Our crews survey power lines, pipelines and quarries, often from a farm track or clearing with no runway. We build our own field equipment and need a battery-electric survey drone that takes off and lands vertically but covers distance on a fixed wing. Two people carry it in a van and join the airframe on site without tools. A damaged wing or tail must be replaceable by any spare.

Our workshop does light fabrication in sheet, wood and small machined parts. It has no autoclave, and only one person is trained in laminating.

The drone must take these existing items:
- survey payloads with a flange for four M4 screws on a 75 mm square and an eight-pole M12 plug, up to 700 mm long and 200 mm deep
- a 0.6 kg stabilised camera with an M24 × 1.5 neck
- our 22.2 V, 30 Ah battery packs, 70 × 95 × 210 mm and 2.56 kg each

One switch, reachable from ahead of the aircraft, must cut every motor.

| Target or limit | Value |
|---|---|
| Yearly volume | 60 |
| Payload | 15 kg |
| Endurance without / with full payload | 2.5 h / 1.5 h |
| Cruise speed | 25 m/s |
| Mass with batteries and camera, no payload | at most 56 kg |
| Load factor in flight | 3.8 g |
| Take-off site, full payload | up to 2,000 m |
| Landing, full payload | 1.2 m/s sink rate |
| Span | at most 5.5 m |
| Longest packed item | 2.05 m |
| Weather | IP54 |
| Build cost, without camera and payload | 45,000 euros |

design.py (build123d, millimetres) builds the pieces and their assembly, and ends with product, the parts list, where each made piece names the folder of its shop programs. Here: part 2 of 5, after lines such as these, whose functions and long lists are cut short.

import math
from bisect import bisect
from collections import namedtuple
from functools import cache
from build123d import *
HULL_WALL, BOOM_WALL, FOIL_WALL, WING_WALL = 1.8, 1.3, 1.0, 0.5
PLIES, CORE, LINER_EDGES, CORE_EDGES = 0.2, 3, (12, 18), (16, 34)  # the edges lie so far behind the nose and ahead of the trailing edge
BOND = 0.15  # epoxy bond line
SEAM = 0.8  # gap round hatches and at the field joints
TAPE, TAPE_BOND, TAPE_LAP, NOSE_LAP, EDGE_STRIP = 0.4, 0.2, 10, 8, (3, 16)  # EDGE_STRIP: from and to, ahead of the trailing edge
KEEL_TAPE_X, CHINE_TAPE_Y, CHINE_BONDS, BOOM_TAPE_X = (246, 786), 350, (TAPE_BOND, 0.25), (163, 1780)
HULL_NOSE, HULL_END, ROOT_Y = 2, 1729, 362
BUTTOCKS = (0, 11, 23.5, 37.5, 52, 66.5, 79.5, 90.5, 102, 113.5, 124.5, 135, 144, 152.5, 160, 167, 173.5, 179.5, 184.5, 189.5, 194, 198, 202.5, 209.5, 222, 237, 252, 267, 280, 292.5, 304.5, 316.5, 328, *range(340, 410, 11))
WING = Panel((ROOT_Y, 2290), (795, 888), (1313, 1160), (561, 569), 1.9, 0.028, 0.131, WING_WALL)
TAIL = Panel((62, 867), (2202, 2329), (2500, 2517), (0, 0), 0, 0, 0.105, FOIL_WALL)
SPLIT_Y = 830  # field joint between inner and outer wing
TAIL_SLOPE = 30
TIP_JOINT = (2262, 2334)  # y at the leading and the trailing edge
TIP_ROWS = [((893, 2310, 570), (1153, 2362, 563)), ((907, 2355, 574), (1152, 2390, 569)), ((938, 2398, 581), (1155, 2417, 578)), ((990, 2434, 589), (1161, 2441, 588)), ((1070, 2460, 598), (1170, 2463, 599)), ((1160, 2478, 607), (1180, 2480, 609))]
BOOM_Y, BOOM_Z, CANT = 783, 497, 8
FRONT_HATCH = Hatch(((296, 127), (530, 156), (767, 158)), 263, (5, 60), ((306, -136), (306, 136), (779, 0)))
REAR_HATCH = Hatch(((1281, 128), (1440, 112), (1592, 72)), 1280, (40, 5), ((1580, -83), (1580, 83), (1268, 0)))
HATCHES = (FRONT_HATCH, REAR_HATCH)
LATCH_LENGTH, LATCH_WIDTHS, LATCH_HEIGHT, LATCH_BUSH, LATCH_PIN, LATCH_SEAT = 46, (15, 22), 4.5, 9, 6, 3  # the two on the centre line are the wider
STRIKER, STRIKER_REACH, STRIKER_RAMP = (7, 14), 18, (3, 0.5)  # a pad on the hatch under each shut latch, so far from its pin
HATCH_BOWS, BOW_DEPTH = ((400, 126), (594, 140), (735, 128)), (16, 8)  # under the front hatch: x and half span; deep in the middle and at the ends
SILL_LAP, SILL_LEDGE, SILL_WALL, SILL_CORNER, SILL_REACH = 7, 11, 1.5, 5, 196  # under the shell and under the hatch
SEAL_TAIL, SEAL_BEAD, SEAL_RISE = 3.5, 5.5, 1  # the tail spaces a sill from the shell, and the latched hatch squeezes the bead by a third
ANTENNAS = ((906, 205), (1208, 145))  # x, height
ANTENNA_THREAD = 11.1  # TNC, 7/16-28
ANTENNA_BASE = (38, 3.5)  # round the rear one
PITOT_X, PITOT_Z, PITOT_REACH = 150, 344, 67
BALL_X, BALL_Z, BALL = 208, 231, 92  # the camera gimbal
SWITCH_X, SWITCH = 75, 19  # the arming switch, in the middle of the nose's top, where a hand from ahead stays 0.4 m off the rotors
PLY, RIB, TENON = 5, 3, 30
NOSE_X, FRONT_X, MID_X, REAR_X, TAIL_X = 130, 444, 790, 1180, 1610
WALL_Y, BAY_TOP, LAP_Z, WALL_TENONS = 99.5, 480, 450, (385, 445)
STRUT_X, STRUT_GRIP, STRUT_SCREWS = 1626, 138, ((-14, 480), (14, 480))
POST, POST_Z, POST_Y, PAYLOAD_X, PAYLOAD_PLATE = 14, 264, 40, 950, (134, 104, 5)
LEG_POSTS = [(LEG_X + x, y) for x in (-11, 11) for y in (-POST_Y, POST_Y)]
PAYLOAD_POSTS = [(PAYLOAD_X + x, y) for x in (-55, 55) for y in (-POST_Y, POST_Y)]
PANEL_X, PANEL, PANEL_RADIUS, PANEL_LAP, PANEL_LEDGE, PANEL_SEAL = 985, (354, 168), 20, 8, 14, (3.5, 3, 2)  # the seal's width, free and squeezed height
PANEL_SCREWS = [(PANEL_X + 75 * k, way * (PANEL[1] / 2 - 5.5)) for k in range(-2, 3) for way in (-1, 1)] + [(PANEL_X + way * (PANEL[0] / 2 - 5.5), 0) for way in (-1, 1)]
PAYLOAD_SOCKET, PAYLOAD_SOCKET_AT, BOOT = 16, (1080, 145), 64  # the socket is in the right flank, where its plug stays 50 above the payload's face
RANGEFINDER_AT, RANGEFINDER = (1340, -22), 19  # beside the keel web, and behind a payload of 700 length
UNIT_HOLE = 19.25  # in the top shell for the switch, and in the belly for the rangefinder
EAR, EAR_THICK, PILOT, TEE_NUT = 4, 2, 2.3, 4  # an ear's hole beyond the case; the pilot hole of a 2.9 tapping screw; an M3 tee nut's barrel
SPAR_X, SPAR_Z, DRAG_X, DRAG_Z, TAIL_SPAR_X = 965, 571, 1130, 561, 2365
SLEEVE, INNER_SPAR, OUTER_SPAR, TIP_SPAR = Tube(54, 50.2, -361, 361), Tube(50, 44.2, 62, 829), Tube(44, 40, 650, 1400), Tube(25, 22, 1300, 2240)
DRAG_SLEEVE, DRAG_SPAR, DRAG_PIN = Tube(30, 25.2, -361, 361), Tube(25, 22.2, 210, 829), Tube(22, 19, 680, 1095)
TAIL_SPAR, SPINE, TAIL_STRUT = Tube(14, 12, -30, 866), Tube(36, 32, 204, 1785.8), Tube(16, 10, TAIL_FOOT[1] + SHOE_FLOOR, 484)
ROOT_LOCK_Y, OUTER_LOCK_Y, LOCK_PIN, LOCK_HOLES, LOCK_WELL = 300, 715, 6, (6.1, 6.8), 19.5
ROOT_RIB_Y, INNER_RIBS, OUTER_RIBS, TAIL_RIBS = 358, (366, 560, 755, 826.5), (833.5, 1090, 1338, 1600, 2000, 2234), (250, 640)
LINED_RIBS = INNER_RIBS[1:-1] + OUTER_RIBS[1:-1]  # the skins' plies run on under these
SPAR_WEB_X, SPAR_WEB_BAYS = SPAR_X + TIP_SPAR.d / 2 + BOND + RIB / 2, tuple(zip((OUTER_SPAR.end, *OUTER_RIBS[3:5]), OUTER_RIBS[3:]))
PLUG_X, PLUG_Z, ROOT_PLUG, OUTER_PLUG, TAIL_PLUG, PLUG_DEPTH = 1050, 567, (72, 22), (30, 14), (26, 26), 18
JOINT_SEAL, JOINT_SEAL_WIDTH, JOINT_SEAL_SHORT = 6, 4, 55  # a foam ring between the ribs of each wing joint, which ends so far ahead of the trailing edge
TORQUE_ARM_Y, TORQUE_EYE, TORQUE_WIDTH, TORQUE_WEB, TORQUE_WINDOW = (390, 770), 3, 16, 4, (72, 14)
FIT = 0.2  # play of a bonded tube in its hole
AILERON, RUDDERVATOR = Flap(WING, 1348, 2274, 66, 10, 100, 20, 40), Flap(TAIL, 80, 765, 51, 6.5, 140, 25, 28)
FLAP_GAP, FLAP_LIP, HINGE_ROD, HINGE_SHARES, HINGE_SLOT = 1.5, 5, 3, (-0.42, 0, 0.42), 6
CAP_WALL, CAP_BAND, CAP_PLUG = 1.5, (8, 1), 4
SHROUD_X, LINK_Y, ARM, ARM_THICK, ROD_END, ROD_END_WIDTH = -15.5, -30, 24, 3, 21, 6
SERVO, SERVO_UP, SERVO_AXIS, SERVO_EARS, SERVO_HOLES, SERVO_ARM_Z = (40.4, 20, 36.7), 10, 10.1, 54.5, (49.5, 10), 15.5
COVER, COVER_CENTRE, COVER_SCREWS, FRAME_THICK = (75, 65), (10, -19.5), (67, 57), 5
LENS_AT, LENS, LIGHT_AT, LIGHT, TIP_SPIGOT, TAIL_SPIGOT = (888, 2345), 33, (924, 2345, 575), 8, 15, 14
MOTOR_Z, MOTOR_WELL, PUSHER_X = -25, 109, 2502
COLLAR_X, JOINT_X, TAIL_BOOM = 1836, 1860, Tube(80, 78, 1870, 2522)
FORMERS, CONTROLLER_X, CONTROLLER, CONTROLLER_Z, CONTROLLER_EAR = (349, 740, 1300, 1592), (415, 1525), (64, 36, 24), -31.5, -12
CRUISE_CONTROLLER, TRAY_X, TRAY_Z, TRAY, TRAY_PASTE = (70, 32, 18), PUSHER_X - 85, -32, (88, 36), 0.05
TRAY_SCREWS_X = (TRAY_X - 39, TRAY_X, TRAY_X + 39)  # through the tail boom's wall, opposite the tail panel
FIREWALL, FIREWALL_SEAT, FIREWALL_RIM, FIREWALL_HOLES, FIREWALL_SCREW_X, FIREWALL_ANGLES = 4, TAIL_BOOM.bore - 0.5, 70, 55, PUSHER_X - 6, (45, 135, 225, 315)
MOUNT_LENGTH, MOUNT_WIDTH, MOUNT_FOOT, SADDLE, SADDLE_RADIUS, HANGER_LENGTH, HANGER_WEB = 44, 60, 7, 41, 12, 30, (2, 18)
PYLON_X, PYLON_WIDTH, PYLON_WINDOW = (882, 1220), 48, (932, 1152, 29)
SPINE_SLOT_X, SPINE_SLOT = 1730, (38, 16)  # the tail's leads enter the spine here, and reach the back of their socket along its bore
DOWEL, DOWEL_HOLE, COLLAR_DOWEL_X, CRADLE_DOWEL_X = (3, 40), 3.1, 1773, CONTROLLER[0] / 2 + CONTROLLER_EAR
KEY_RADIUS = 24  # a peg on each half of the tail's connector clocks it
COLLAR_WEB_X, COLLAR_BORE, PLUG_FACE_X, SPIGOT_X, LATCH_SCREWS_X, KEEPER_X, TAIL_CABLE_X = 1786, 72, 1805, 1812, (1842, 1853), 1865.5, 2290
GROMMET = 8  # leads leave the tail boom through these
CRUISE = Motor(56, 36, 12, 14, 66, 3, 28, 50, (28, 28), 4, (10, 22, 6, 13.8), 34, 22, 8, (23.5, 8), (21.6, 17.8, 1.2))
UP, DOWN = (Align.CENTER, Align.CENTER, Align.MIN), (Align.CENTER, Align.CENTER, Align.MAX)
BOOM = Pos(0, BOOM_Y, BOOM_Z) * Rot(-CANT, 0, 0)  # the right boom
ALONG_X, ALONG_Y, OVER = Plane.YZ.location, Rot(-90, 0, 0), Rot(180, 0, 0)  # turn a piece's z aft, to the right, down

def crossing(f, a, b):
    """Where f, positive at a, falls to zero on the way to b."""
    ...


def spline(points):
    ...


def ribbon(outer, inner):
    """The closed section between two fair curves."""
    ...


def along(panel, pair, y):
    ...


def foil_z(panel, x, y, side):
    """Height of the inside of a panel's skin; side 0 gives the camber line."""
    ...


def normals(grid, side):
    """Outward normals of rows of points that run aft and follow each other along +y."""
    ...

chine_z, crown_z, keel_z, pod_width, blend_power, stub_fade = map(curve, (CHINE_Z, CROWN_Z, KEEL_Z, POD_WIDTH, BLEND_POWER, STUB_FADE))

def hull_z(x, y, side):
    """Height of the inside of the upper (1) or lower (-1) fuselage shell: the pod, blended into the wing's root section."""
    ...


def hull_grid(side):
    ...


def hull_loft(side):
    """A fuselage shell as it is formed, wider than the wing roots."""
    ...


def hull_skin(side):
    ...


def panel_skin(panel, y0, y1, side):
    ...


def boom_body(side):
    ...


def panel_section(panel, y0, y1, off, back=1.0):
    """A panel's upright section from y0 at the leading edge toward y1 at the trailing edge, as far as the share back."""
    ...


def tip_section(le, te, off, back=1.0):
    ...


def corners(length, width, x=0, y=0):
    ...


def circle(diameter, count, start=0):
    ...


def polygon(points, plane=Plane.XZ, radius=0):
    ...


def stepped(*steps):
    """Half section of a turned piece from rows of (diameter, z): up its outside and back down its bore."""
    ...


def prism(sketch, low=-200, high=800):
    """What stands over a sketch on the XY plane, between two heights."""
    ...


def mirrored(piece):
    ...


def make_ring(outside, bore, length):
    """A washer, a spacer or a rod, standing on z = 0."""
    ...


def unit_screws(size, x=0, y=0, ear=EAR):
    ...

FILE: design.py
@cache
def make_spine_trim():
    """Lines the spine's slot; z runs along the spine, from the slot's middle."""
    wall = make_ring(SPINE.d + 1, SPINE.bore - 1, 2 * SPINE_SLOT[0])
    with BuildPart() as trim:
        with BuildSketch(Plane.YZ):
            SlotOverall(SPINE_SLOT[0] - 0.1, SPINE_SLOT[1] - 0.1, rotation=90)
            SlotOverall(SPINE_SLOT[0] - 1.6, SPINE_SLOT[1] - 1.6, rotation=90, mode=Mode.SUBTRACT)
        extrude(amount=SPINE.d)
        with Locations((0, 0, -SPINE_SLOT[0])):
            add(wall, mode=Mode.INTERSECT)
    return trim.part


@cache
def make_cradle():
    """Holds a lift controller under the spine, which comes out through its window in the keel."""
    screws = unit_screws(CONTROLLER, ear=CONTROLLER_EAR)
    with BuildPart() as cradle:
        with Locations((0, 0, CONTROLLER_Z)):
            Box(CONTROLLER[0], 24, 2.5, align=UP)
            with Locations(*screws):
                Box(10, 16, -CONTROLLER_Z, align=UP)
        with Locations(*[Pos(x, y) * ALONG_X for x, y in screws]):
            Cylinder(SADDLE / 2, 10)
            Cylinder((SPINE.d + 0.3) / 2, 10, mode=Mode.SUBTRACT)
        with Locations(*[(x, y, CONTROLLER_Z) for x, y in screws]):
            Cylinder(PILOT / 2, 10, align=UP, mode=Mode.SUBTRACT)
        with Locations(Pos(CRADLE_DOWEL_X, 0) * ALONG_Y):
            Hole(DOWEL_HOLE / 2)
    return cradle.part


@cache
def make_right_pylon():
    """Fairs the gap between the boom and the wing. It is bonded to the boom and stays clear of the wing, which the hangers alone load."""
    start, end = PYLON_X
    wing = Solid.make_loft([panel_section(WING, y, y, WING_WALL + 0.7) for y in (BOOM_Y - 60, BOOM_Y + 60)], ruled=True)
    with BuildPart() as pylon:
        with BuildSketch(Plane.XY.offset(20)):
            Polygon((start, -3), (start + 43, -PYLON_WIDTH / 2), (end - 60, -PYLON_WIDTH / 2), (end, -2), (end, 2), (end - 60, PYLON_WIDTH / 2), (start + 43, PYLON_WIDTH / 2), (start, 3), align=None)
            with Locations(((PYLON_WINDOW[0] + PYLON_WINDOW[1]) / 2, 0)):
                RectangleRounded(PYLON_WINDOW[1] - PYLON_WINDOW[0] + 8, PYLON_WINDOW[2] + 8, 6, mode=Mode.SUBTRACT)
        extrude(amount=42)
        add(BOOM.inverse() * wing, mode=Mode.SUBTRACT)
        add(Pos(0, 0, 0.18) * boom_body(1), mode=Mode.SUBTRACT)
    return pylon.part


@cache
def make_left_pylon():
    return mirrored(make_right_pylon())


@cache
def make_collar():
    """Turned about z, which is the aircraft's x."""
    shell, hub, web = TAIL_BOOM.d - 2 * BOOM_WALL - 2 * BOND, COLLAR_WEB_X - 26, COLLAR_WEB_X
    with BuildPart() as collar:
        revolve(stepped(
            (SADDLE - 1, hub), (SADDLE, hub + 0.5), (SADDLE, web), (shell - 1, web), (shell, web + 0.5), (shell, COLLAR_X + BOND), (TAIL_BOOM.d, COLLAR_X + BOND),
            (TAIL_BOOM.d, JOINT_X - 0.4), (TAIL_BOOM.d - 0.8, JOINT_X), (COLLAR_BORE + 1.6, JOINT_X), (COLLAR_BORE, JOINT_X - 0.8), (COLLAR_BORE, web + 4),
            (TAIL_PLUG[0] + FIT, web + 4), (TAIL_PLUG[0] + FIT, web), (SPINE.d + FIT, web), (SPINE.d + FIT, hub + 0.5), (SPINE.d + FIT + 1, hub),
        ))
        with Locations(*[(x, y, web + 5) for x, y in circle(56, 6, 30)]):
            Hole(6, 6)
        with Locations((KEY_RADIUS, 0, web + 5)):
            Hole(DOWEL_HOLE / 2, 6)
        with Locations(Pos(0, 0, COLLAR_DOWEL_X) * Rot(0, 90, 0)):
            Cylinder(DOWEL_HOLE / 2, 2 * SADDLE, mode=Mode.SUBTRACT)
        with Locations(*[Pos(0, 0, x) * Rot(0, 90, 0) for x in LATCH_SCREWS_X]):
            Cylinder(1.5, 2 * TAIL_BOOM.d, mode=Mode.SUBTRACT)
    return collar.part


@cache
def make_tail_spigot():
    start, plug, seat, end = SPIGOT_X, COLLAR_BORE - 0.1, TAIL_BOOM.bore - FIT, TAIL_BOOM.start + 35
    with BuildPart() as spigot:
        revolve(stepped(
            (plug - 2, start), (plug, start + 1), (plug, JOINT_X), (TAIL_BOOM.d - 0.8, JOINT_X), (TAIL_BOOM.d, JOINT_X + 0.4), (TAIL_BOOM.d, TAIL_BOOM.start - 0.1), (seat, TAIL_BOOM.start - 0.1),
            (seat, end - 0.5), (seat - 1, end), (seat - 3.8, end), (seat - 3.8, TAIL_BOOM.start + 2), (plug - 3.9, TAIL_BOOM.start + 2), (plug - 3.9, start + 4), (TAIL_PLUG[0] + FIT, start + 4), (TAIL_PLUG[0] + FIT, start),
        ))
        with Locations(*[(x, y, start + 5) for x, y in circle(48, 6, 30)]):
            Hole(7, 6)
        with Locations((KEY_RADIUS, 0, start + 5)):
            Hole(DOWEL_HOLE / 2, 6)
        with Locations(Pos(0, 0, KEEPER_X) * Rot(0, 90, 0)):
            Cylinder(1.5, 2 * TAIL_BOOM.d, mode=Mode.SUBTRACT)
    return spigot.part


@cache
def make_draw_latch():
    """On the side of the collar: x as on the aircraft, z outward from the boom's axis."""
    seat = TAIL_BOOM.d / 2
    with BuildPart() as latch:
        with Locations(((COLLAR_X + JOINT_X) / 2, 0, seat + 1.5)):
            Box(JOINT_X - COLLAR_X - 1, 16, 3, align=DOWN)
        with Locations(ALONG_X):
            Cylinder(seat, 2 * TAIL_BOOM.end, mode=Mode.SUBTRACT)
        extrude(polygon([(1820, seat + 2), (1830, seat + 1.5), (1859, seat + 1.5), (1859, seat + 7), (1846, seat + 7), (1820, seat + 3.5)]), 6, both=True)
        with BuildSketch(Plane.XY.offset(seat + 2.5)):
            with Locations((KEEPER_X - 4, 0)):
                RectangleRounded(20, 16, 3)
            with Locations((KEEPER_X - 1, 0)):
                Rectangle(10, 12, mode=Mode.SUBTRACT)
        extrude(amount=2)
        with Locations(*[(x, 0, seat + 7) for x in LATCH_SCREWS_X]):
            CounterBoreHole(1.7, 3.2, 5.5, 10)
    return latch.part


@cache
def make_keeper():
    seat = TAIL_BOOM.d / 2
    with BuildPart() as keeper:
        with Locations((KEEPER_X, 0, seat + 5.5)):
            Box(8, 11, 7, align=DOWN)
            CounterBoreHole(1.7, 3.1, 4, 10)
        with Locations(ALONG_X):
            Cylinder(seat, 2 * TAIL_BOOM.end, mode=Mode.SUBTRACT)
    return keeper.part


def firewall_holes():
    """The phases take the first three, behind the controller; the rest lighten the wall and drain the boom."""
    return circle(FIREWALL_HOLES, 12, 150)


@cache
def make_firewall():
    """Comes out of the tail boom with the motor, after four screws."""
    seat, lip, front = FIREWALL_SEAT, TAIL_BOOM.end - PUSHER_X + 0.1, FIREWALL_SCREW_X - PUSHER_X - 4
    with BuildPart() as firewall:
        revolve(stepped(
            (24, -FIREWALL), (FIREWALL_RIM, -FIREWALL), (FIREWALL_RIM, front), (seat - 1, front), (seat, front + 0.5), (seat, lip),
            (TAIL_BOOM.d, lip), (TAIL_BOOM.d, lip + 8), (76, lip + 20), (74, lip + 20), (74, 0), (24, 0),
        ))
        for places, d in ((corners(*CRUISE.feet), 4.5), (firewall_holes(), GROMMET)):
            with Locations(*places):
                Hole(d / 2)
        with Locations(*[Rot(0, 0, angle) * Pos(seat / 2, 0, FIREWALL_SCREW_X - PUSHER_X) * Rot(0, 90, 0) for angle in FIREWALL_ANGLES]):
            Cylinder(1.5, seat - FIREWALL_RIM + 1, mode=Mode.SUBTRACT)
    return firewall.part


@cache
def make_controller_tray():
    """Bedded in heat paste between a cruise controller and the tail boom, whose wall is the heat sink: 1.4 W/K in cruise, for 20 W of loss, and 62 W in a climb.
    It lies about its own middle in x, and about the boom's axis in y and z."""
    length, width = TRAY
    screws = [x for x, _ in unit_screws(CRUISE_CONTROLLER, ear=CONTROLLER_EAR)] + [x - TRAY_X for x in TRAY_SCREWS_X]
    with BuildPart() as tray:
        with BuildSketch(Plane.YZ):
            Circle(TAIL_BOOM.bore / 2 - TRAY_PASTE)
            with Locations((0, TRAY_Z)):
                Rectangle(width, 20, align=(Align.CENTER, Align.MAX), mode=Mode.INTERSECT)
        extrude(amount=length / 2, both=True)
        with Locations(*[(x, 0, TRAY_Z) for x in screws]):
            Hole(1.5)
    return tray.part


# ---------------------------------------------------------------- Wing and tail: the right wing and the left tail panel, and their mirror images


@cache
def hinge(flap):
    """The middle of a hinge line on its panel: y along the line, x aft."""
    ends = [Vector(x, y, foil_z(flap.panel, x, y, 0)) for y in (flap.start, flap.end) for x in [along(flap.panel, flap.panel.te, y) - flap.chord]]
    way = (ends[1] - ends[0]).normalized()
    aft = way.cross(Vector(0, 0, 1)).normalized()
    return Plane((ends[0] + ends[1]) / 2, aft, aft.cross(way)).location


def span(flap):
    return flap.end - flap.start


def profile_length(flap):
    """Of a control surface between its end caps."""
    return span(flap) - 2 * (CAP_WALL + BOND)


def skin_z(flap, x, y, side):
    """Height of the inside of the skin over a point of the hinge's plane."""
    z = 0
    for _ in range(3):
        p = (hinge(flap) * Pos(x, y, z)).position
        z += foil_z(flap.panel, p.X, p.Y, side) - p.Z
    return z


def on_panel(flap, points):
    return [tuple((hinge(flap) * Pos(x, y)).position)[:2] for x, y in points]


def cover_centre(flap):
    return COVER_CENTRE[0] - flap.reach, COVER_CENTRE[1] + LINK_Y


def flap_cuts(flap, side):
    """The notch for a control surface and, in the lower skin, the servo's opening."""
    half = span(flap) / 2 + FLAP_GAP
    cuts = [polygon(on_panel(flap, [(-FLAP_LIP, -half), (150, -half), (150, half), (-FLAP_LIP, half)]), Plane.XY, 3.2)]
    if side < 0:
        a, b, c, d = corners(COVER[0] + 1, COVER[1] + 1, *cover_centre(flap))
        cuts.append(polygon(on_panel(flap, [a, c, d, b]), Plane.XY, 4.5))
    return [prism(cut) for cut in cuts]


@cache
def make_right_inner_skin(side):
    start, end, width = PYLON_WINDOW
    with BuildPart() as shell:
        add(panel_skin(WING, ROOT_Y + SEAM, SPLIT_Y - SEAM / 2, side))
        if side < 0:
            with BuildSketch():
                with Locations(((start + end) / 2, BOOM_Y + 6)):
                    RectangleRounded(end - start, width, 5)
                with Locations((DRAG_X, OUTER_LOCK_Y)):
                    Circle(LOCK_WELL / 2)
            extrude(amount=SPAR_Z, mode=Mode.SUBTRACT)
    return shell.part


@cache
def make_right_outer_skin(side):
    le, te = (Vector(along(WING, edge, y), y - BOND) for edge, y in zip((WING.le, WING.te), TIP_JOINT))
    beyond = polygon([tuple(p)[:2] for p in (le * 1.2 - te * 0.2, te * 1.2 - le * 0.2, te + Vector(60, 200), le + Vector(-60, 200))], Plane.XY)
    with BuildPart() as shell:
        add(panel_skin(WING, SPLIT_Y + SEAM / 2, TIP_JOINT[1] + 10, side))
        for cut in (prism(beyond), *flap_cuts(AILERON, side)):
            add(cut, mode=Mode.SUBTRACT)
    return shell.part


@cache
def make_left_tail_skin(side):
    with BuildPart() as shell:
        add(panel_skin(TAIL, TAIL.y[0] + BOND, TAIL.y[1] - BOND, side))
        for cut in flap_cuts(RUDDERVATOR, side):
            add(cut, mode=Mode.SUBTRACT)
    return shell.part


def make_left_inner_skin(side):
    return mirrored(make_right_inner_skin(side))


def make_left_outer_skin(side):
    return mirrored(make_right_outer_skin(side))


def make_right_tail_skin(side):
    return mirrored(make_left_tail_skin(side))


def lining(ends, side, edges, low, high):
    """A layer of the right wing between two stations, from low to high inside a skin."""
    sections = []
    for y in ends:
        front, rear = along(WING, WING.le, y) + edges[0], along(WING, WING.te, y) - edges[1]
        spot = lambda x: Vector(x, y, foil_z(WING, x, y, side))
        xs = [front + (rear - front) * share**1.5 for share in spread(0, 1, 24)]
        layer = lambda depth: [spot(x) - (spot(x + 0.1) - spot(x - 0.1)).cross(Vector(0, side, 0)).normalized() * depth for x in xs]
        sections.append(ribbon(layer(low), layer(high)))
    return Solid.make_loft(sections, ruled=True)


def liner_openings(part, side):
    """Where the whole liner is left out: behind the aileron's shroud, and round servo frame, pylon and lock pin."""
    if part == "outer":
        half, shroud = span(AILERON) / 2 + FLAP_GAP + 1, SHROUD_X - RIB / 2 - 0.3
        outlines = [corners(200, 2 * half, shroud + 100)] + [corners(COVER[0] + 13, COVER[1] + 13, *cover_centre(AILERON))] * (side < 0)
        return [prism(polygon(on_panel(AILERON, [a, c, d, b]), Plane.XY)) for a, b, c, d in outlines]
    start, end, width = PYLON_WINDOW
    with BuildSketch() as holes:
        with Locations(((start + end) / 2, BOOM_Y + 6)):
            RectangleRounded(end - start + 1, width + 1, 5)
        with Locations((DRAG_X, OUTER_LOCK_Y)):
            Circle(LOCK_WELL / 2 + 0.5)
    return [prism(hole) for hole in holes.faces()] * (side < 0)


@cache
def make_liner(part, side, mirror=False):
    """Cures in its skin under vacuum. The core is left out, and the plies meet, at the ribs and where spars and eyes come close to the skin."""
    if mirror:
        return mirrored(make_liner(part, side))
    ribs = INNER_RIBS if part == "inner" else OUTER_RIBS
    start, end = ribs[0] + RIB / 2 + BOND, ribs[-1] - RIB / 2 - BOND
    plies, core = lining((start, end), side, LINER_EDGES, BOND, BOND + PLIES), lining((start + 1, end - 1), side, CORE_EDGES, BOND + PLIES / 2, BOND + PLIES + CORE)
    gaps = [(SPAR_X, y, 800, RIB + 0.6) for y in ribs[1:-1]]  # x, y, length and width
    if part == "inner":
        gaps += [(x, BOOM_Y - 2, 30, 52) for x in (SPAR_X, DRAG_X)] + [((SPAR_X + DRAG_X) / 2, TORQUE_ARM_Y[1], DRAG_X - SPAR_X, TORQUE_WEB + 2)]
        gaps += [(DRAG_X, OUTER_LOCK_Y, 2 * LOCK_PIN, 2 * LOCK_PIN)] * (side > 0)
    else:
        gaps += [(SPAR_X, OUTER_SPAR.end - 59, 20, 120)] * (side < 0)
    openings = liner_openings(part, side)
    with BuildPart() as liner:
        add(core)
        for x, y, length, width in gaps:
            with Locations((x, y, SPAR_Z)):
                Box(length, width, 200, mode=Mode.SUBTRACT)
        add(plies)
        for opening in openings:
            add(opening, mode=Mode.SUBTRACT)
    return liner.part


@cache
def make_spar_web(start, end):
    """Bonded along the back of the tip spar between two ribs, where it ties both skins to the spar."""
    ends, depth = (start + RIB / 2 + BOND, end - RIB / 2 - BOND), 2 * BOND + PLIES + CORE
    edge = lambda side: [(y, side * (min(side * foil_z(WING, SPAR_WEB_X + x, y, side) for x in (-RIB / 2, RIB / 2)) - depth)) for y in ends]
    outline = polygon(edge(-1) + edge(1)[::-1], Plane.YZ)
    with BuildPart() as web:
        extrude(outline, RIB / 2, both=True)
    return web.part


def foil_window(panel, y, x0, x1, rim, plane=Plane.XZ):
    """A lightening hole from x0 to x1 that keeps rim inside the skin."""
    points = [(x, foil_z(panel, x, y, side) - side * rim) for x, side in ((x0, -1), (x1, -1), (x1, 1), (x0, 1))]
    return polygon(points, plane, min(5, 0.35 * (points[3][1] - points[0][1]), 0.35 * (points[2][1] - points[1][1])))


@cache
def make_rib(panel, y):
    flap, narrow = AILERON if panel is WING else RUDDERVATOR, y + RIB / 2
    le, te = along(panel, panel.le, narrow), along(panel, panel.te, narrow)
    rear = te - flap.chord + SHROUD_X - RIB / 2 - 0.5 if flap.start < y < flap.end else te - 25
    if panel is TAIL:
        tubes, windows = [(TAIL_SPAR_X, 0, TAIL_SPAR)], [(le + 22, TAIL_SPAR_X - 16), (TAIL_SPAR_X + 16, rear - 10)]
    else:
        main, drag = (INNER_SPAR, DRAG_SPAR) if y < SPLIT_Y else (OUTER_SPAR if y < OUTER_SPAR.end else TIP_SPAR, DRAG_PIN)
        tubes = [(SPAR_X, SPAR_Z, main)] + [(DRAG_X, DRAG_Z, drag)] * (y < drag.end)
        windows = [(le + 24, SPAR_X - main.d / 2 - 10), (SPAR_X + main.d / 2 + 10, min(DRAG_X - 24, rear - 10))] + [(DRAG_X + 24, te - 85)] * (y < SPLIT_Y + 10)
    plug = ROOT_PLUG if y == INNER_RIBS[0] else OUTER_PLUG if abs(y - SPLIT_Y) < 10 else None
    inset = 2 * BOND + PLIES if panel is WING and y in LINED_RIBS else BOND
    outline = Face(panel_section(panel, narrow, narrow, -inset, (rear - le) / (te - le))).translate((0, -narrow - RIB / 2, 0))
    with BuildPart() as rib:
        extrude(outline, RIB, dir=(0, 1, 0))
        if not plug:  # the nose tape passes
            split(bisect_by=Plane.YZ.offset(le + NOSE_LAP + 3))
        for k, (x0, x1) in enumerate(windows):
            if k != 1 or not plug:
                extrude(foil_window(panel, y, x0, x1, 7 if panel is WING else 4), RIB, both=True, mode=Mode.SUBTRACT)
        with BuildSketch(Plane.XZ):
            for x, z, tube in tubes:
                with Locations((x, z)):
                    Circle((tube.d + FIT) / 2)
            if plug:
                with Locations((PLUG_X, PLUG_Z)):
                    SlotOverall(plug[0] + FIT, plug[1] + FIT)
        extrude(amount=RIB, both=True, mode=Mode.SUBTRACT)
    return rib.part


@cache
def make_joint_seal(y):
    """Stuck on the rib at y, and drawn at its free thickness. The soft sponge, 25 kPa, is squeezed by a third with 100 N, and takes up the lock pin's play."""
    narrow = y + RIB / 2
    chord = along(WING, WING.te, narrow) - along(WING, WING.le, narrow)
    outer, inner = (panel_section(WING, narrow, narrow, -BOND - inset, 1 - (JOINT_SEAL_SHORT + inset) / chord) for inset in (0, JOINT_SEAL_WIDTH))
    with BuildPart() as seal:
        extrude(Face(outer, [inner]).translate((0, -narrow, 0)), JOINT_SEAL / 2, both=True)
    return seal.part


def torque_eyes():
    """The middle of each spar, the bore for it, and the outside of the eye."""
    return [((x, z), spar.d + FIT, spar.d + 2 * TORQUE_EYE) for x, z, spar in ((SPAR_X, SPAR_Z, INNER_SPAR), (DRAG_X, DRAG_Z, DRAG_SPAR))]


def torque_outline():
    (front, _, large), (rear, _, small) = torque_eyes()
    lean, flare = math.atan2(rear[1] - front[1], rear[0] - front[0]), math.acos((large - small) / 2 / math.dist(front, rear))
    touch = lambda at, d, way: (at[0] + d / 2 * math.cos(lean + way * flare), at[1] + d / 2 * math.sin(lean + way * flare))
    with BuildSketch(Plane.XZ) as outline:
        with BuildLine():
            for way in (-1, 1):
                Line(touch(front, large, way), touch(rear, small, way))
            for at, d, way in ((front, large, -1), (rear, small, 1)):
                ThreePointArc(touch(at, d, -1), (at[0] + way * d / 2, at[1]), touch(at, d, 1))
        make_face()
    return outline.sketch


@cache
def make_torque_arm():
    """Carries 240 N m, the tail at 3.8 g with its air load; the loom passes its window."""
    outline = torque_outline()
    with BuildPart() as arm:
        extrude(outline, TORQUE_WEB / 2, both=True)
        for (x, z), bore, eye in torque_eyes():
            with Locations(Pos(x, 0, z) * ALONG_Y):
                Cylinder(eye / 2, TORQUE_WIDTH)
                Hole(bore / 2)
        with BuildSketch(Plane.XZ):
            with Locations((PLUG_X, PLUG_Z)):
                SlotOverall(*TORQUE_WINDOW)
        extrude(amount=TORQUE_WEB, both=True, mode=Mode.SUBTRACT)
    return arm.part


def seam_spans(part):
    """The panel, and from where to where along it the nose tape and the trailing-edge strip run."""
    inner, outer = (INNER_RIBS[0] + RIB, INNER_RIBS[-1] - RIB), OUTER_RIBS[0] + RIB
    return {
        "inner": (WING, inner, inner),
        "outer": (WING, (outer, TIP_JOINT[0] - TIP_SPIGOT - RIB), (outer, OUTER_RIBS[2])),
        "tail": (TAIL, (TAIL.y[0] + TAIL_SPIGOT + RIB, TAIL.y[1] - 2 * TAIL_SPIGOT - RIB), None),
    }[part]


@cache
def make_nose_tape(part, mirror=False):
    if mirror:
        return mirrored(make_nose_tape(part))
    panel, ends, _ = seam_spans(part)
    back = NOSE_LAP / (along(panel, panel.te, sum(ends) / 2) - along(panel, panel.le, sum(ends) / 2))
    lap = lambda y, depth: panel_section(panel, y, y, -depth, back).edges().sort_by(SortBy.LENGTH)[-1].positions(spread(0, 1, 12))
    sections = [Face(ribbon(lap(y, TAPE_BOND), lap(y, TAPE_BOND + TAPE))) for y in ends]
    with BuildPart() as tape:
        loft(sections, ruled=True)
    return tape.part


@cache
def make_edge_strip(part, mirror=False):
    """Fills the trailing edge, and gives both skins a wide bond."""
    if mirror:
        return mirrored(make_edge_strip(part))
    panel, _, ends = seam_spans(part)
    corner = lambda y, ahead, side: (x := along(panel, panel.te, y) - ahead, y, foil_z(panel, x, y, side) - side * BOND)
    sections = [Face(Wire.make_polygon([corner(y, ahead, side) for side in (-1, 1) for ahead in EDGE_STRIP[::side]])) for y in ends]
    with BuildPart() as strip:
        loft(sections, ruled=True)
    return strip.part


@cache
def make_spar_bush():
    """Steps the outer spar down to the tip spar."""
    length = OUTER_SPAR.end - TIP_SPAR.start
    with BuildPart() as bush:
        with BuildSketch():
            Circle(OUTER_SPAR.bore / 2 - BOND)
            Circle(TIP_SPAR.d / 2 + BOND, mode=Mode.SUBTRACT)
            with PolarLocations((OUTER_SPAR.bore + TIP_SPAR.d) / 4, 14):
                Circle(2.2, mode=Mode.SUBTRACT)
        extrude(amount=length / 2, both=True)
    return bush.part


@cache
def make_shroud(flap):
    """Closes the panel ahead of a control surface; its x runs along the hinge."""
    stations = [span(flap) * (k / 4 - 0.5) for k in range(5)]
    edge = lambda side: [(y, side * (min(side * skin_z(flap, SHROUD_X + x, y, side) for x in (-RIB / 2, RIB / 2)) - 0.1)) for y in stations]
    with BuildPart() as shroud:
        extrude(polygon(edge(-1) + edge(1)[::-1]), RIB / 2, both=True)
        with Locations(*[Pos(span(flap) * share, 0) * ALONG_Y for share in HINGE_SHARES]):
            Hole(2.15)
    return shroud.part


def flap_flank(flap, side):
    """Where a flat face of a control surface leaves its round nose, and where it ends."""
    end = Vector(flap.chord, skin_z(flap, flap.chord - 0.1, 0, 0) + side * 0.8)
    angle = math.atan2(end.Y, end.X) + side * math.acos(flap.radius / end.length)
    return Vector(math.cos(angle), math.sin(angle)) * flap.radius, end


def flap_profile(flap):
    (upper, upper_end), (lower, lower_end) = flap_flank(flap, 1), flap_flank(flap, -1)
    with BuildSketch() as outside:
        with BuildLine():
            ThreePointArc(upper, (-flap.radius, 0), lower)
            Polyline(lower, lower_end, upper_end, upper)
        make_face()
    with BuildSketch() as room:
        add(outside.sketch)
        offset(amount=-FOIL_WALL, kind=Kind.INTERSECTION)
        Circle(HINGE_ROD / 2 + FOIL_WALL, mode=Mode.SUBTRACT)
        with Locations((0, 0), (0.4 * flap.chord, 0)):
            Rectangle(FOIL_WALL, 50, mode=Mode.SUBTRACT)
        with Locations((0.85 * flap.chord, 0)):
            Rectangle(50, 50, align=(Align.MIN, Align.CENTER), mode=Mode.SUBTRACT)
    with BuildSketch() as profile:
        add(outside.sketch)
        add(room.sketch, mode=Mode.SUBTRACT)
        Circle(HINGE_ROD / 2 + 0.05, mode=Mode.SUBTRACT)
    return profile.sketch


@cache
def make_flap(flap):
    profile = Plane.XZ * flap_profile(flap)
    with BuildPart() as surface:
        extrude(profile, profile_length(flap) / 2, both=True)
        with BuildSketch():
            with Locations(*[(HINGE_SLOT - 15, span(flap) * share) for share in HINGE_SHARES]):
                SlotOverall(30, HINGE_SLOT)
        extrude(amount=20, both=True, mode=Mode.SUBTRACT)
    return surface.part


@cache
def make_flap_cap(flap, mirror=False):
    """Closes the cells at the +y end of a control surface and keeps the hinge rod in; a band laps each face."""
    if mirror:
        return mirrored(make_flap_cap(flap))
    profile, (width, thick) = (Plane.XZ * flap_profile(flap)).faces()[0], CAP_BAND
    cell = Face(max(profile.inner_wires(), key=lambda wire: Face(wire).area).offset_2d(-0.3, Kind.INTERSECTION))
    with BuildPart() as cap:
        extrude(Face(profile.outer_wire()), CAP_WALL, dir=(0, -1, 0))
        extrude(cell, CAP_WALL + CAP_PLUG, dir=(0, -1, 0))
        for side in (-1, 1):
            start, end = flap_flank(flap, side)
            way = (end - start).normalized()
            over = lambda run, off: tuple(start + way * run + Vector(-way.Y, way.X) * (side * off))[:2]
            for low, length in ((-0.5, CAP_WALL), (BOND, width)):
                extrude(polygon([over(1, low), over(1, BOND + thick), over(1 + flap.band, BOND + thick), over(1 + flap.band, low)]), length, dir=(0, -1, 0))
    return cap.part


@cache
def make_hinge_rod(flap):
    """Goes in dry, and lies between the end caps."""
    with BuildPart() as rod:
        Cylinder(HINGE_ROD / 2, profile_length(flap) - 1)
        chamfer(rod.edges().filter_by(GeomType.CIRCLE), 0.5)
    return rod.part


@cache
def make_pushrod(flap):
    with BuildPart() as rod:
        Cylinder(1.5, flap.reach - 26, align=DOWN)
    return rod.part


@cache
def make_hinge_bracket():
    foot = SHROUD_X + RIB / 2 + BOND
    with BuildPart() as bracket:
        with BuildSketch(Plane.XZ):
            Circle(3.5)
            Rectangle(-foot, 7, align=(Align.MAX, Align.CENTER))
            Circle(HINGE_ROD / 2 + 0.12, mode=Mode.SUBTRACT)
        extrude(amount=HINGE_SLOT / 2 - 0.25, both=True)
        with Locations(Pos(foot, 0) * ALONG_X):
            Box(24, 10, 2, align=UP)
            Cylinder(2, 4, align=DOWN)
    return bracket.part


@cache
def make_horn(flap):
    start, end = flap_flank(flap, -1)
    way = (end - start).normalized()
    under = lambda run, off: tuple(start + way * run + Vector(way.Y, -way.X) * off)[:2]
    with BuildPart() as horn:
        extrude(polygon([under(8, BOND), under(8, 2), under(38, 2), under(38, BOND)]), 8, both=True)
        with BuildSketch(Plane.XZ):
            Polygon(under(10, 1), (-3, 2.6 - ARM), (2, -3.4 - ARM), under(36, 1), align=None)
            with Locations((0, -ARM)):
                Circle(4)
                Circle(1.6, mode=Mode.SUBTRACT)
        extrude(amount=ARM_THICK / 2, both=True)
    return horn.part


@cache
def make_servo_case():
    with BuildPart() as case:
        with Locations((SERVO_AXIS - SERVO[0] / 2, 0)):
            with Locations((0, 0, SERVO_UP)):
                Box(*SERVO, align=DOWN)
            Box(SERVO_EARS, SERVO[1], 2.5, align=UP)
            fillet(case.edges().filter_by(Axis.Z).filter_by(lambda edge: edge.length < 3), 1.5)
            with Locations(*corners(*SERVO_HOLES)):
                Hole(2.2)
        with Locations((0, 0, SERVO_UP)):
            Cylinder(6.5, 1.6, align=UP)
            Cylinder(3.05, 4, mode=Mode.SUBTRACT)
    return case.part


@cache
def make_servo_output():
    """The splined shaft with its arm, which points along x."""
    with BuildPart() as output:
        revolve(stepped((0, SERVO_UP - 1.8), (5.9, SERVO_UP - 1.8), (5.9, SERVO_UP + 2.1), (10, SERVO_UP + 2.1), (10, SERVO_ARM_Z + 1.5), (5.5, SERVO_ARM_Z + 1.5), (4.5, SERVO_ARM_Z + 3), (0, SERVO_ARM_Z + 3)))
        with BuildSketch(Plane.XY.offset(SERVO_ARM_Z)):
            with Locations((ARM / 2, 0)):
                SlotCenterToCenter(ARM, 7)
            with Locations((ARM, 0)):
                Circle(1.55, mode=Mode.SUBTRACT)
        extrude(amount=ARM_THICK / 2, both=True)
    return output.part


@cache
def make_rod_end():
    """The shank points along x."""
    with BuildPart() as end:
        Cylinder(6, 4.5)
        with Locations(Pos(ROD_END, 0) * Rot(0, -90, 0)):
            Cylinder(3.25, ROD_END - 5, align=UP)
            Cylinder(1.5, 10, align=UP, mode=Mode.SUBTRACT)
        Sphere(4, mode=Mode.SUBTRACT)
    return end.part


@cache
def make_rod_end_ball():
    with BuildPart() as ball:
        Sphere(3.97)
        Box(8, 8, ROD_END_WIDTH, mode=Mode.INTERSECT)
        Hole(1.5)
    return ball.part

def skin_pad(flap, grow, low, high):
    """A slab that follows the lower skin over the servo's opening, grown by grow, between two heights over the skin's inside."""
    (x, y), sections = cover_centre(flap), []
    for v in (y - COVER[1], y + COVER[1]):
        row = [Vector(u, v, skin_z(flap, u, v, -1)) for u in (x + (COVER[0] + 16) * (k / 8 - 0.5) for k in range(9))]
        sections.append(ribbon(*([p + Vector(0, 0, z) for p in row] for z in (low, high))))
    a, b, c, d = corners(COVER[0] + 2 * grow, COVER[1] + 2 * grow, x, y)
    return Solid.make_loft(sections, ruled=True) & prism(polygon([a, c, d, b], Plane.XY, 4))


def cover_screws(flap):
    return [(x, y, skin_z(flap, x, y, -1) - FOIL_WALL - 0.6) for x, y in corners(*COVER_SCREWS, *cover_centre(flap))]


def servo_place(flap):
    return Plane((-flap.reach, LINK_Y - SERVO_ARM_Z, 0), (-1, 0, 0), (0, 1, 0)).location


@cache
def make_servo_frame(flap, mirror=False):
    if mirror:
        return mirrored(make_servo_frame(flap))
    pad = skin_pad(flap, 6, BOND, BOND + FRAME_THICK)
    with BuildPart() as frame:
        add(pad)
        with Locations(cover_centre(flap)):
            Box(COVER[0] - 16, COVER[1] - 16, 60, mode=Mode.SUBTRACT)
        with Locations(*cover_screws(flap)):
            Cylinder(0.85, 20, mode=Mode.SUBTRACT)
    return frame.part


@cache
def make_servo_cover(flap, mirror=False):
    """The servo is screwed to two posts on the cover."""
    if mirror:
        return mirrored(make_servo_cover(flap))
    plate, outside = skin_pad(flap, 0, -FOIL_WALL, BOND), skin_pad(flap, 3, -30, -FOIL_WALL / 2)
    middle = SERVO_AXIS - SERVO[0] / 2
    with BuildPart() as cover:
        with Locations(servo_place(flap)):
            with Locations(*[(middle + way * (SERVO[0] / 2 + 4), -6) for way in (-1, 1)]):
                Box(7.4, 30, 8, align=DOWN)
            with Locations(*corners(*SERVO_HOLES, middle)):
                Cylinder(PILOT / 2, 20, mode=Mode.SUBTRACT)
        add(outside, mode=Mode.SUBTRACT)
        add(plate)
        with Locations(*cover_screws(flap)):
            Cylinder(2.8, 1.2, align=UP)
            Cylinder(1.25, 10, mode=Mode.SUBTRACT)
        with BuildSketch(Plane.XY.offset(-6)):
            with Locations((-flap.reach, LINK_Y)):
                SlotOverall(28, ARM_THICK + 2)
        extrude(amount=-20, mode=Mode.SUBTRACT)
    return cover.part


@cache
def tip_shell():
    """The wing tip with its spigot, hollow as far as it is thick enough."""
    inboard = [y - TIP_SPIGOT for y in TIP_JOINT]
    outside = Solid.make_loft([panel_section(WING, *TIP_JOINT, WING_WALL), *(tip_section(*row, WING_WALL) for row in TIP_ROWS)])
    room = Solid.make_loft([panel_section(WING, *[y + 3 for y in TIP_JOINT], -1, 0.86), *(tip_section(*row, -1, 0.82) for row in TIP_ROWS[:4])])
    spigot = Solid.make_loft([panel_section(WING, *ends, -BOND, 0.92) for ends in (inboard, TIP_JOINT)], ruled=True)
    way = Solid.make_loft([panel_section(WING, *[y + run for y in TIP_JOINT], -2.2, 0.8) for run in (-TIP_SPIGOT - 2, 6)], ruled=True)
    pillar = Solid.make_cylinder(7, 80, Plane((LIGHT_AT[0] + 7, LIGHT_AT[1], SPAR_Z - 40)))
    return (outside + spigot) - (room - pillar) - way


@cache
def make_right_tip():
    shell = tip_shell()
    with BuildPart() as tip:
        add(shell)
        with Locations((*LENS_AT, SPAR_Z)):
            Cylinder(LENS, 80, mode=Mode.SUBTRACT)
        with Locations(Pos(LIGHT_AT) * ALONG_X):
            Cylinder(LIGHT / 2 + BOND, 32, mode=Mode.SUBTRACT)
    return tip.part


@cache
def make_right_lens():
    shell = tip_shell()
    with BuildPart() as lens:
        add(shell)
        with Locations((*LENS_AT, SPAR_Z)):
            Cylinder(LENS - BOND, 80, mode=Mode.INTERSECT)
    return lens.part


@cache
def make_light():
    with BuildPart() as light:
        revolve(stepped((0, -12), (4, -12), (LIGHT, -9), (LIGHT, 15), (0, 15)))
    return light.part


def make_left_tip():
    return mirrored(make_right_tip())


def make_left_lens():
    return mirrored(make_right_lens())


def tail_windows(y, plane):
    le, te = along(TAIL, TAIL.le, y), along(TAIL, TAIL.te, y)
    spans = [(le + 12, le + 45), (le + 48, TAIL_SPAR_X - 10), (TAIL_SPAR_X + 10, te - 85), (te - 83, te - 45)]
    return [foil_window(TAIL, y, x0, x1, 1.8, plane) for x0, x1 in spans if x1 - x0 > 12 and (x1 < TAIL_SPAR_X - 9 or x0 > TAIL_SPAR_X)]


@cache
def make_tail_root():
    """Fairs a tail panel into its boom."""
    root = TAIL.y[0]
    with BuildPart() as fairing:
        loft([Face(panel_section(TAIL, y, y, off)) for y, off in ((24, 3), (44, 1.3), (root, FOIL_WALL))])
        loft([Face(panel_section(TAIL, y, y, -BOND, 0.9)) for y in (root, root + TAIL_SPIGOT)])
        with Locations(Pos(TAIL_SPAR_X, 0) * ALONG_X):
            Cylinder(TAIL_BOOM.d / 2 + BOND, 500, mode=Mode.SUBTRACT)
        with Locations(Pos(TAIL_SPAR_X, 0) * ALONG_Y):
            Hole(TAIL_SPAR.d / 2 + BOND)
        for window in tail_windows(root + TAIL_SPIGOT, Plane.XZ):
            extrude(window, 100, both=True, mode=Mode.SUBTRACT)
    return fairing.part


@cache
def make_grommet():
    with BuildPart() as grommet:
        revolve(stepped((4, -3), (GROMMET - 0.1, -3), (GROMMET - 0.1, 0), (GROMMET + 3, 0), (GROMMET + 3, 1.5), (4, 1.5)))
    return grommet.part


@cache
def make_apex():
    """Joins the two tail panels; built on the left panel's tip."""
    tip = TAIL.y[1]
    ridge = Axis((0, tip, tip / math.tan(math.radians(TAIL_SLOPE)) - BOOM_Y / math.sin(math.radians(TAIL_SLOPE))), (-1, 0, 0))
    with BuildPart() as spigot:
        extrude(Face(panel_section(TAIL, tip, tip, -BOND / 3, 0.88)), 2 * TAIL_SPIGOT, dir=(0, -1, 0))
        with Locations(Pos(TAIL_SPAR_X, tip) * ALONG_Y):
            Hole((TAIL_SPAR.d + BOND) / 2)
        for window in tail_windows(tip, Plane.XZ.offset(-tip)):
            extrude(window, 50, both=True, mode=Mode.SUBTRACT)
    with BuildPart() as apex:
        revolve(Face(panel_section(TAIL, tip, tip, FOIL_WALL)), ridge, 2 * TAIL_SLOPE)
        for window in tail_windows(tip, Plane.XZ.offset(-tip)):
            revolve(window, ridge, 2 * TAIL_SLOPE, mode=Mode.SUBTRACT)
        add(spigot.part)
        add(spigot.part.mirror(Plane.XZ.offset(-tip)).rotate(ridge, 2 * TAIL_SLOPE))
    return apex.part


# ---------------------------------------------------------------- Fuselage: built where it stands on the aircraft


def hatch_outline(hatch, grow):
    with BuildSketch() as outline:
        with BuildLine():
            right, left = ([(x, way * y) for x, y in hatch.rows] for way in (1, -1))
            for edge in (right, left):
                ThreePointArc(*edge)
            ThreePointArc(right[0], (hatch.front, 0), left[0])
            Line(right[-1], left[-1])
        make_face()
        for k, radius in zip((0, -1), hatch.radii):
            fillet(outline.vertices().filter_by(lambda v: abs(v.X - hatch.rows[k][0]) < 0.01), radius)
        if grow:
            offset(amount=grow, kind=Kind.INTERSECTION)
    return outline.sketch


@cache
def hull_inside(side):
    """The inner face of a fuselage shell."""
    return hull_loft(side).faces().sort_by(SortBy.AREA)[-2]


@cache
def on_hull(side, start, way, square=(0, 1, 0)):
    """Where a line from inside meets a shell's inner face: z outward, and x at right angles to square."""
    point, normal = max(hull_inside(side).find_intersection_points(Axis(start, way)), key=lambda hit: hit[0].dot(Vector(way)))
    normal *= math.copysign(1, normal.dot(Vector(way)))
    return Plane(point, Vector(square).cross(normal), normal).location


def latch_places():
    """Each with its x across the seam."""
    return [on_hull(1, (x, y, 0), (0, 0, 1), (1, 0, 0) if y else (0, 1, 0)) for x, y in FRONT_HATCH.latches + REAR_HATCH.latches]


def switch_place():
    return on_hull(1, (SWITCH_X, 0, 0), (0, 0, 1))


def payload_socket_place():
    return on_hull(-1, (*PAYLOAD_SOCKET_AT, SPAR_Z), (0, 0, -1))


def rangefinder_place():
    return on_hull(-1, (*RANGEFINDER_AT, SPAR_Z), (0, 0, -1))


@cache
def make_top_shell():
    shell, openings, latches, switch = hull_skin(1), [prism(hatch_outline(hatch, SEAM / 2)) for hatch in (FRONT_HATCH, REAR_HATCH)], latch_places(), switch_place()
    with BuildPart() as top:
        add(shell)
        add(openings, mode=Mode.SUBTRACT, clean=False)
        with Locations(*latches):
            Cylinder((LATCH_BUSH + 0.1) / 2, 10, mode=Mode.SUBTRACT)
        with Locations(switch):
            Cylinder(UNIT_HOLE / 2, 10, mode=Mode.SUBTRACT)
        with Locations(*[(x, 0, crown_z(x)) for x, _ in ANTENNAS]):
            Cylinder((ANTENNA_THREAD + FIT) / 2, 20, mode=Mode.SUBTRACT)
    return top.part


def striker(k, gap):
    """Fills the room between the hatch and latch k, which rides up its ramps; it begins gap over the hatch's face, and lies in the latch's frame."""
    place, middle = latch_places()[k], HATCHES[k // 3].rows[1][0]
    x = min((-STRIKER_REACH, STRIKER_REACH), key=lambda x: ((place * Pos(x, 0)).position - Vector(middle, 0, crown_z(middle))).length)
    seat = place.inverse() * on_hull(1, tuple((place * Pos(x, 0, -10)).position), tuple(Plane(place).z_dir))
    half, (run, fall) = STRIKER[1] / 2, STRIKER_RAMP
    outline = polygon([(-half, -1), (half, -1), (half, LATCH_SEAT - fall), (half - run, LATCH_SEAT), (run - half, LATCH_SEAT), (-half, LATCH_SEAT - fall)], Plane.YZ.offset(x))
    with BuildPart() as pad:
        extrude(outline, STRIKER[0] / 2, both=True)
        split(bisect_by=Plane(seat).offset(HULL_WALL + gap))
    return pad.part


@cache
def make_striker(k):
    return striker(k, 0.05)


@cache
def make_hatch(hatch):
    """The rear one is printed with its strikers."""
    shell, outline = hull_skin(1), prism(hatch_outline(hatch, -SEAM / 2))
    pads = [latch_places()[k] * striker(k, -HULL_WALL / 2) for k in (3, 4, 5) if hatch is REAR_HATCH]
    with BuildPart() as cover:
        add(shell)
        add(outline, mode=Mode.INTERSECT)
        for pad in pads:
            add(pad)
    return cover.part


@cache
def make_hatch_bow(x, half):
    """Keeps the front hatch in its arch, so that its long edges press the seal between the latches."""
    upper = [(y, bonded_z(x, y, 1, False)) for y in spread(-half, half, 16)]
    lower = [(y, z - BOW_DEPTH[0] + (BOW_DEPTH[0] - BOW_DEPTH[1]) * (y / half) ** 2) for y, z in upper]
    outline = framed(lower, upper, Plane.YZ.offset(x))
    with BuildPart() as bow:
        extrude(outline, PLY / 2, both=True)
    return bow.part


@cache
def hull_core(depth):
    """What lies deeper than that under the upper shell."""
    grid = hull_grid(1)
    rows = [[p - n * depth for p, n in zip(row, out)][1:-1] for row, out in zip(grid, normals(grid, 1)) if abs(row[0].Y) < SILL_REACH]
    return Solid.extrude(Shell.make_loft([Wire([spline(row)]) for row in rows]).face(), (0, 0, -20))


@cache
def make_sill(hatch):
    outer, inner, core = hatch_outline(hatch, SILL_LAP), hatch_outline(hatch, -SILL_LEDGE - SILL_CORNER), hull_core(BOND + SILL_WALL)
    with BuildSketch() as opening:
        add(inner)
        offset(amount=SILL_CORNER)
    with BuildSketch() as band:
        add(outer)
        add(opening.sketch, mode=Mode.SUBTRACT)
        with Locations(*hatch.latches):
            Circle(LATCH_BUSH + 1, mode=Mode.SUBTRACT)
    lining, band = Solid.extrude(hull_inside(1).translate((0, 0, -BOND)), (0, 0, -10)), prism(band.sketch)
    with BuildPart() as sill:
        add(lining)
        add(band, mode=Mode.INTERSECT)
        add(core, mode=Mode.SUBTRACT)
    return sill.part


@cache
def make_seal(hatch):
    """The bead is drawn at its free height, into the hatch and the sill that squeeze it."""

    def band(outer, inner):
        with BuildSketch() as ring:
            add(hatch_outline(hatch, outer))
            add(hatch_outline(hatch, inner), mode=Mode.SUBTRACT)
        return prism(ring.sketch)

    under = lambda depth, thick: Solid.extrude(hull_inside(1).translate((0, 0, -depth)), (0, 0, -thick))
    strips = [under(BOND / 2, SEAL_TAIL) & band(SILL_LAP - 0.5, 1 - SILL_LEDGE), (hull_core(-SEAL_RISE) & band(-1, 2 - SILL_LEDGE)) - under(SEAL_BEAD - SEAL_RISE, 30)]
    with BuildPart() as seal:
        add(strips)
        with Locations(*latch_places()):
            Cylinder(6.7, 20, mode=Mode.SUBTRACT)
    return seal.part


# What passes these holes leaves under 1 mm round it, which drains and vents the pod; a boot closes the gimbal's
BELLY_HOLES = [*[(x, y, POST + 1) for x, y in LEG_POSTS if y > 0], (DRAG_X, ROOT_LOCK_Y, LOCK_WELL), (PITOT_X, 0, 12.5), (BALL_X, 0, 50), (STRUT_X, 0, TAIL_STRUT.d + 1)]


def panel_plan(outer, inner=None):
    """The belly's opening grown by outer, less the same grown by inner."""
    with BuildSketch() as plan:
        with Locations((PANEL_X, 0)):
            for grow, mode in ((outer, Mode.ADD), (inner, Mode.SUBTRACT)):
                if grow is not None:
                    RectangleRounded(PANEL[0] + 2 * grow, PANEL[1] + 2 * grow, PANEL_RADIUS + grow, mode=mode)
    return plan.sketch


@cache
def belly_half():
    """The lower shell is formed in two halves that meet along the keel"""
    shell, opening = hull_skin(-1), panel_plan(0)
    with BuildPart() as belly:
        add(shell)
        split(bisect_by=Plane.XZ.offset(-BOND / 2), keep=Keep.BOTTOM)
        with BuildSketch():
            add(opening)
            for x, y, d in BELLY_HOLES:
                with Locations((x, y)):
                    Circle(d / 2)
        extrude(amount=SPAR_Z, mode=Mode.SUBTRACT)
    return belly.part


@cache
def make_right_belly():
    half, place = belly_half(), payload_socket_place()
    with BuildPart() as belly:
        add(half)
        with Locations(place):
            Cylinder((PAYLOAD_SOCKET + FIT) / 2, 10, mode=Mode.SUBTRACT)
    return belly.part


@cache
def make_left_belly():
    half, place = belly_half().mirror(Plane.XZ), rangefinder_place()
    with BuildPart() as belly:
        add(half)
        with Locations(place):
            Cylinder(UNIT_HOLE / 2, 10, mode=Mode.SUBTRACT)
    return belly.part


def belly_layer(plan, low, high):
    """What stands over a plan between two heights above the inside of the belly."""
    return Solid.extrude(hull_inside(-1).translate((0, 0, low)), (0, 0, high - low)) & prism(plan)


def panel_layer(plan, low, high):
    """The same round the belly's opening, between the side walls."""
    rows = [[Vector(x, y, hull_z(x, y, -1) + low) for y in spread(-WALL_Y, WALL_Y, 20)] for x in spread(MID_X, REAR_X, 20)]
    return Solid.extrude(Shell.make_loft([Wire([spline(row)]) for row in rows]).face(), (0, 0, high - low)) & prism(plan)


def panel_screws():
    """Under the heads."""
    return [(x, y, hull_z(x, y, -1) - HULL_WALL - 1.2) for x, y in PANEL_SCREWS]


@cache
def make_panel_frame():
    """Bonded round the opening; the panel stops on its screw bosses, with the seal squeezed by a third."""
    opening = panel_plan(0.5)
    with BuildSketch() as rebate:
        add(opening)
        with Locations(*PANEL_SCREWS):
            Circle(4, mode=Mode.SUBTRACT)
    ring, rebate = panel_layer(panel_plan(PANEL_LAP, -PANEL_LEDGE), BOND, PANEL_SEAL[2] + 2.5), panel_layer(rebate.sketch, -1, PANEL_SEAL[2])
    with BuildPart() as frame:
        add(ring)
        add(rebate, mode=Mode.SUBTRACT)
        with Locations(*[(x, y, z + 6.2) for x, y, z in panel_screws()]):
            Cylinder(3.5, 5, align=UP)
            Hole(PILOT / 2)
    return frame.part


@cache
def make_panel_seal():
    """Drawn at its free height, into the panel."""
    width, free, squeezed = PANEL_SEAL
    strip = panel_layer(panel_plan(0.4 - PANEL_LEDGE + width, 0.4 - PANEL_LEDGE), squeezed - free, squeezed)
    with BuildPart() as seal:
        add(strip)
    return seal.part


@cache
def make_belly_panel():
    plate, rib = panel_layer(panel_plan(-SEAM / 2), -HULL_WALL, 0), panel_layer(panel_plan(-PANEL_LEDGE - 0.5, -PANEL_LEDGE - 2.5), -1, 7)
    with BuildPart() as panel:
        add([plate, rib])
        with Locations(*panel_screws()):
            Cylinder(3.2, 2.1, align=UP)
            Hole(1.7)
        with Locations(*PAYLOAD_POSTS):
            Cylinder((POST + 1) / 2, SPAR_Z, align=UP, mode=Mode.SUBTRACT)
    return panel.part


@cache
def make_keel_tape():
    start, end = KEEL_TAPE_X
    strip = belly_layer(Pos((start + end) / 2, 0) * Rectangle(end - start, 2 * TAPE_LAP), TAPE_BOND, TAPE_BOND + TAPE)
    with BuildPart() as tape:
        add(strip)
    return tape.part


@cache
def make_gimbal_boot():
    """A membrane on the belly round the gimbal's socket, which leaves it free on its mounts."""
    ring = belly_layer(Pos(BALL_X, 0) * (Circle(BOOT / 2) - Circle(14.8)), BOND, BOND + 1)
    with BuildPart() as boot:
        add(ring)
    return boot.part


def chine_lap(side, y, front):
    """Points of a shell's inner face that run in from the seam at y, each with its inward normal."""
    face = hull_inside(side)
    v = crossing(lambda v: y - face.position_at(0.5, v).Y, 0, 1)
    edge = min((0, 1), key=lambda u: face.position_at(u, v).X * (1 if front else -1))
    seam = Axis(face.position_at(edge, v), face.position_at(edge, v + 0.001) - face.position_at(edge, v - 0.001))
    run = lambda u: (face.position_at(u, v) - seam.position).cross(seam.direction).length
    places = [crossing(lambda u: share * TAPE_LAP - run(u), edge, 0.3 + 0.4 * edge) for share in (0.3, 0.65, 1)]
    return [(face.position_at(u, v), normal * math.copysign(1, -side * normal.Z)) for u in places for normal in [face.normal_at(u, v)]]


@cache
def make_chine_tape(front):
    """Over a fillet of light filler, in the seam between the upper shell and the belly."""
    half = [y for a, b in zip(BUTTOCKS, BUTTOCKS[1:]) for y in (a, (a + b) / 2)]
    rows = []
    for y in half:
        laps = ((chine_lap(side, y, front), bond) for side, bond in zip((1, -1), CHINE_BONDS))
        upper, lower = ([p + Vector(n.X, n.Y * (y != half[-1]), n.Z) * depth for (p, n), depth in zip(lap + lap[-1:], (bond,) * 3 + (bond + TAPE,))] for lap, bond in laps)
        rows.append([Vector(p.X, y if y == half[-1] else p.Y, p.Z) for p in upper + lower[::-1]])
    rows = [[Vector(p.X, -p.Y, p.Z) for p in row] for row in rows[:0:-1]] + rows
    body = Solid.make_loft([Wire.make_polygon(row) for row in rows])
    with BuildPart() as tape:
        add(body)
        for way, keep in ((-1, Keep.TOP), (1, Keep.BOTTOM)):
            split(bisect_by=Plane.XZ.offset(way * CHINE_TAPE_Y), keep=keep)
    return tape.part


@cache
def make_antenna_base():
    with BuildPart() as base:
        revolve(stepped((16.5, 0), (ANTENNA_BASE[0], 0), (ANTENNA_BASE[0], 1), (ANTENNA_BASE[0] - 12, ANTENNA_BASE[1]), (16.5, ANTENNA_BASE[1])))
    return base.part


@cache
def make_latch_bush():
    top = LATCH_SEAT + 2.1
    with BuildPart() as bush:
        revolve(stepped((4, -6), (13, -6), (13, -0.22), (LATCH_BUSH, -0.22), (LATCH_BUSH, LATCH_SEAT), (LATCH_PIN - 0.1, LATCH_SEAT), (LATCH_PIN - 0.1, top), (4, top)))
    return bush.part


@cache
def make_turn_latch(width):
    with BuildPart() as latch:
        with BuildSketch():
            RectangleRounded(LATCH_LENGTH, width, 3)
        extrude(amount=LATCH_HEIGHT)
        chamfer(latch.edges().group_by(Axis.Z)[-1], 0.8)
        with Locations((0, 0, LATCH_HEIGHT)):
            CounterBoreHole(LATCH_PIN / 2, 6.1, LATCH_HEIGHT - 1.5)
    return latch.part


def bonded_z(x, y, side, along_x):
    """Height of the edge of a plywood frame that is bonded to a shell; along_x says which way the frame runs."""
    faces = [(x, y + way * PLY / 2) if along_x else (x + way * PLY / 2, y) for way in (-1, 1)]
    x, y = min(faces, key=lambda face: side * hull_z(*face, side))
    slope = math.hypot(hull_z(x + 0.5, y, side) - hull_z(x - 0.5, y, side), hull_z(x, y + 0.5, side) - hull_z(x, y - 0.5, side))
    return hull_z(x, y, side) - side * 0.2 * math.hypot(1, slope)


def framed(lower, upper, plane):
    """The face between two edges, each a fair curve or, of two points, a straight."""
    with BuildSketch(plane) as face:
        with BuildLine():
            for edge in (lower, upper):
                Spline(*edge) if len(edge) > 2 else Line(*edge)
            for k in (0, -1):
                Line(lower[k], upper[k])
        make_face()
    return face.sketch


def mortise(x, y, upright):
    """A slot for a tenon, in the sketch at hand."""
    with Locations((x, y)):
        Rectangle(*(TENON + FIT, PLY + FIT)[:: -1 if upright else 1], mode=Mode.SUBTRACT)
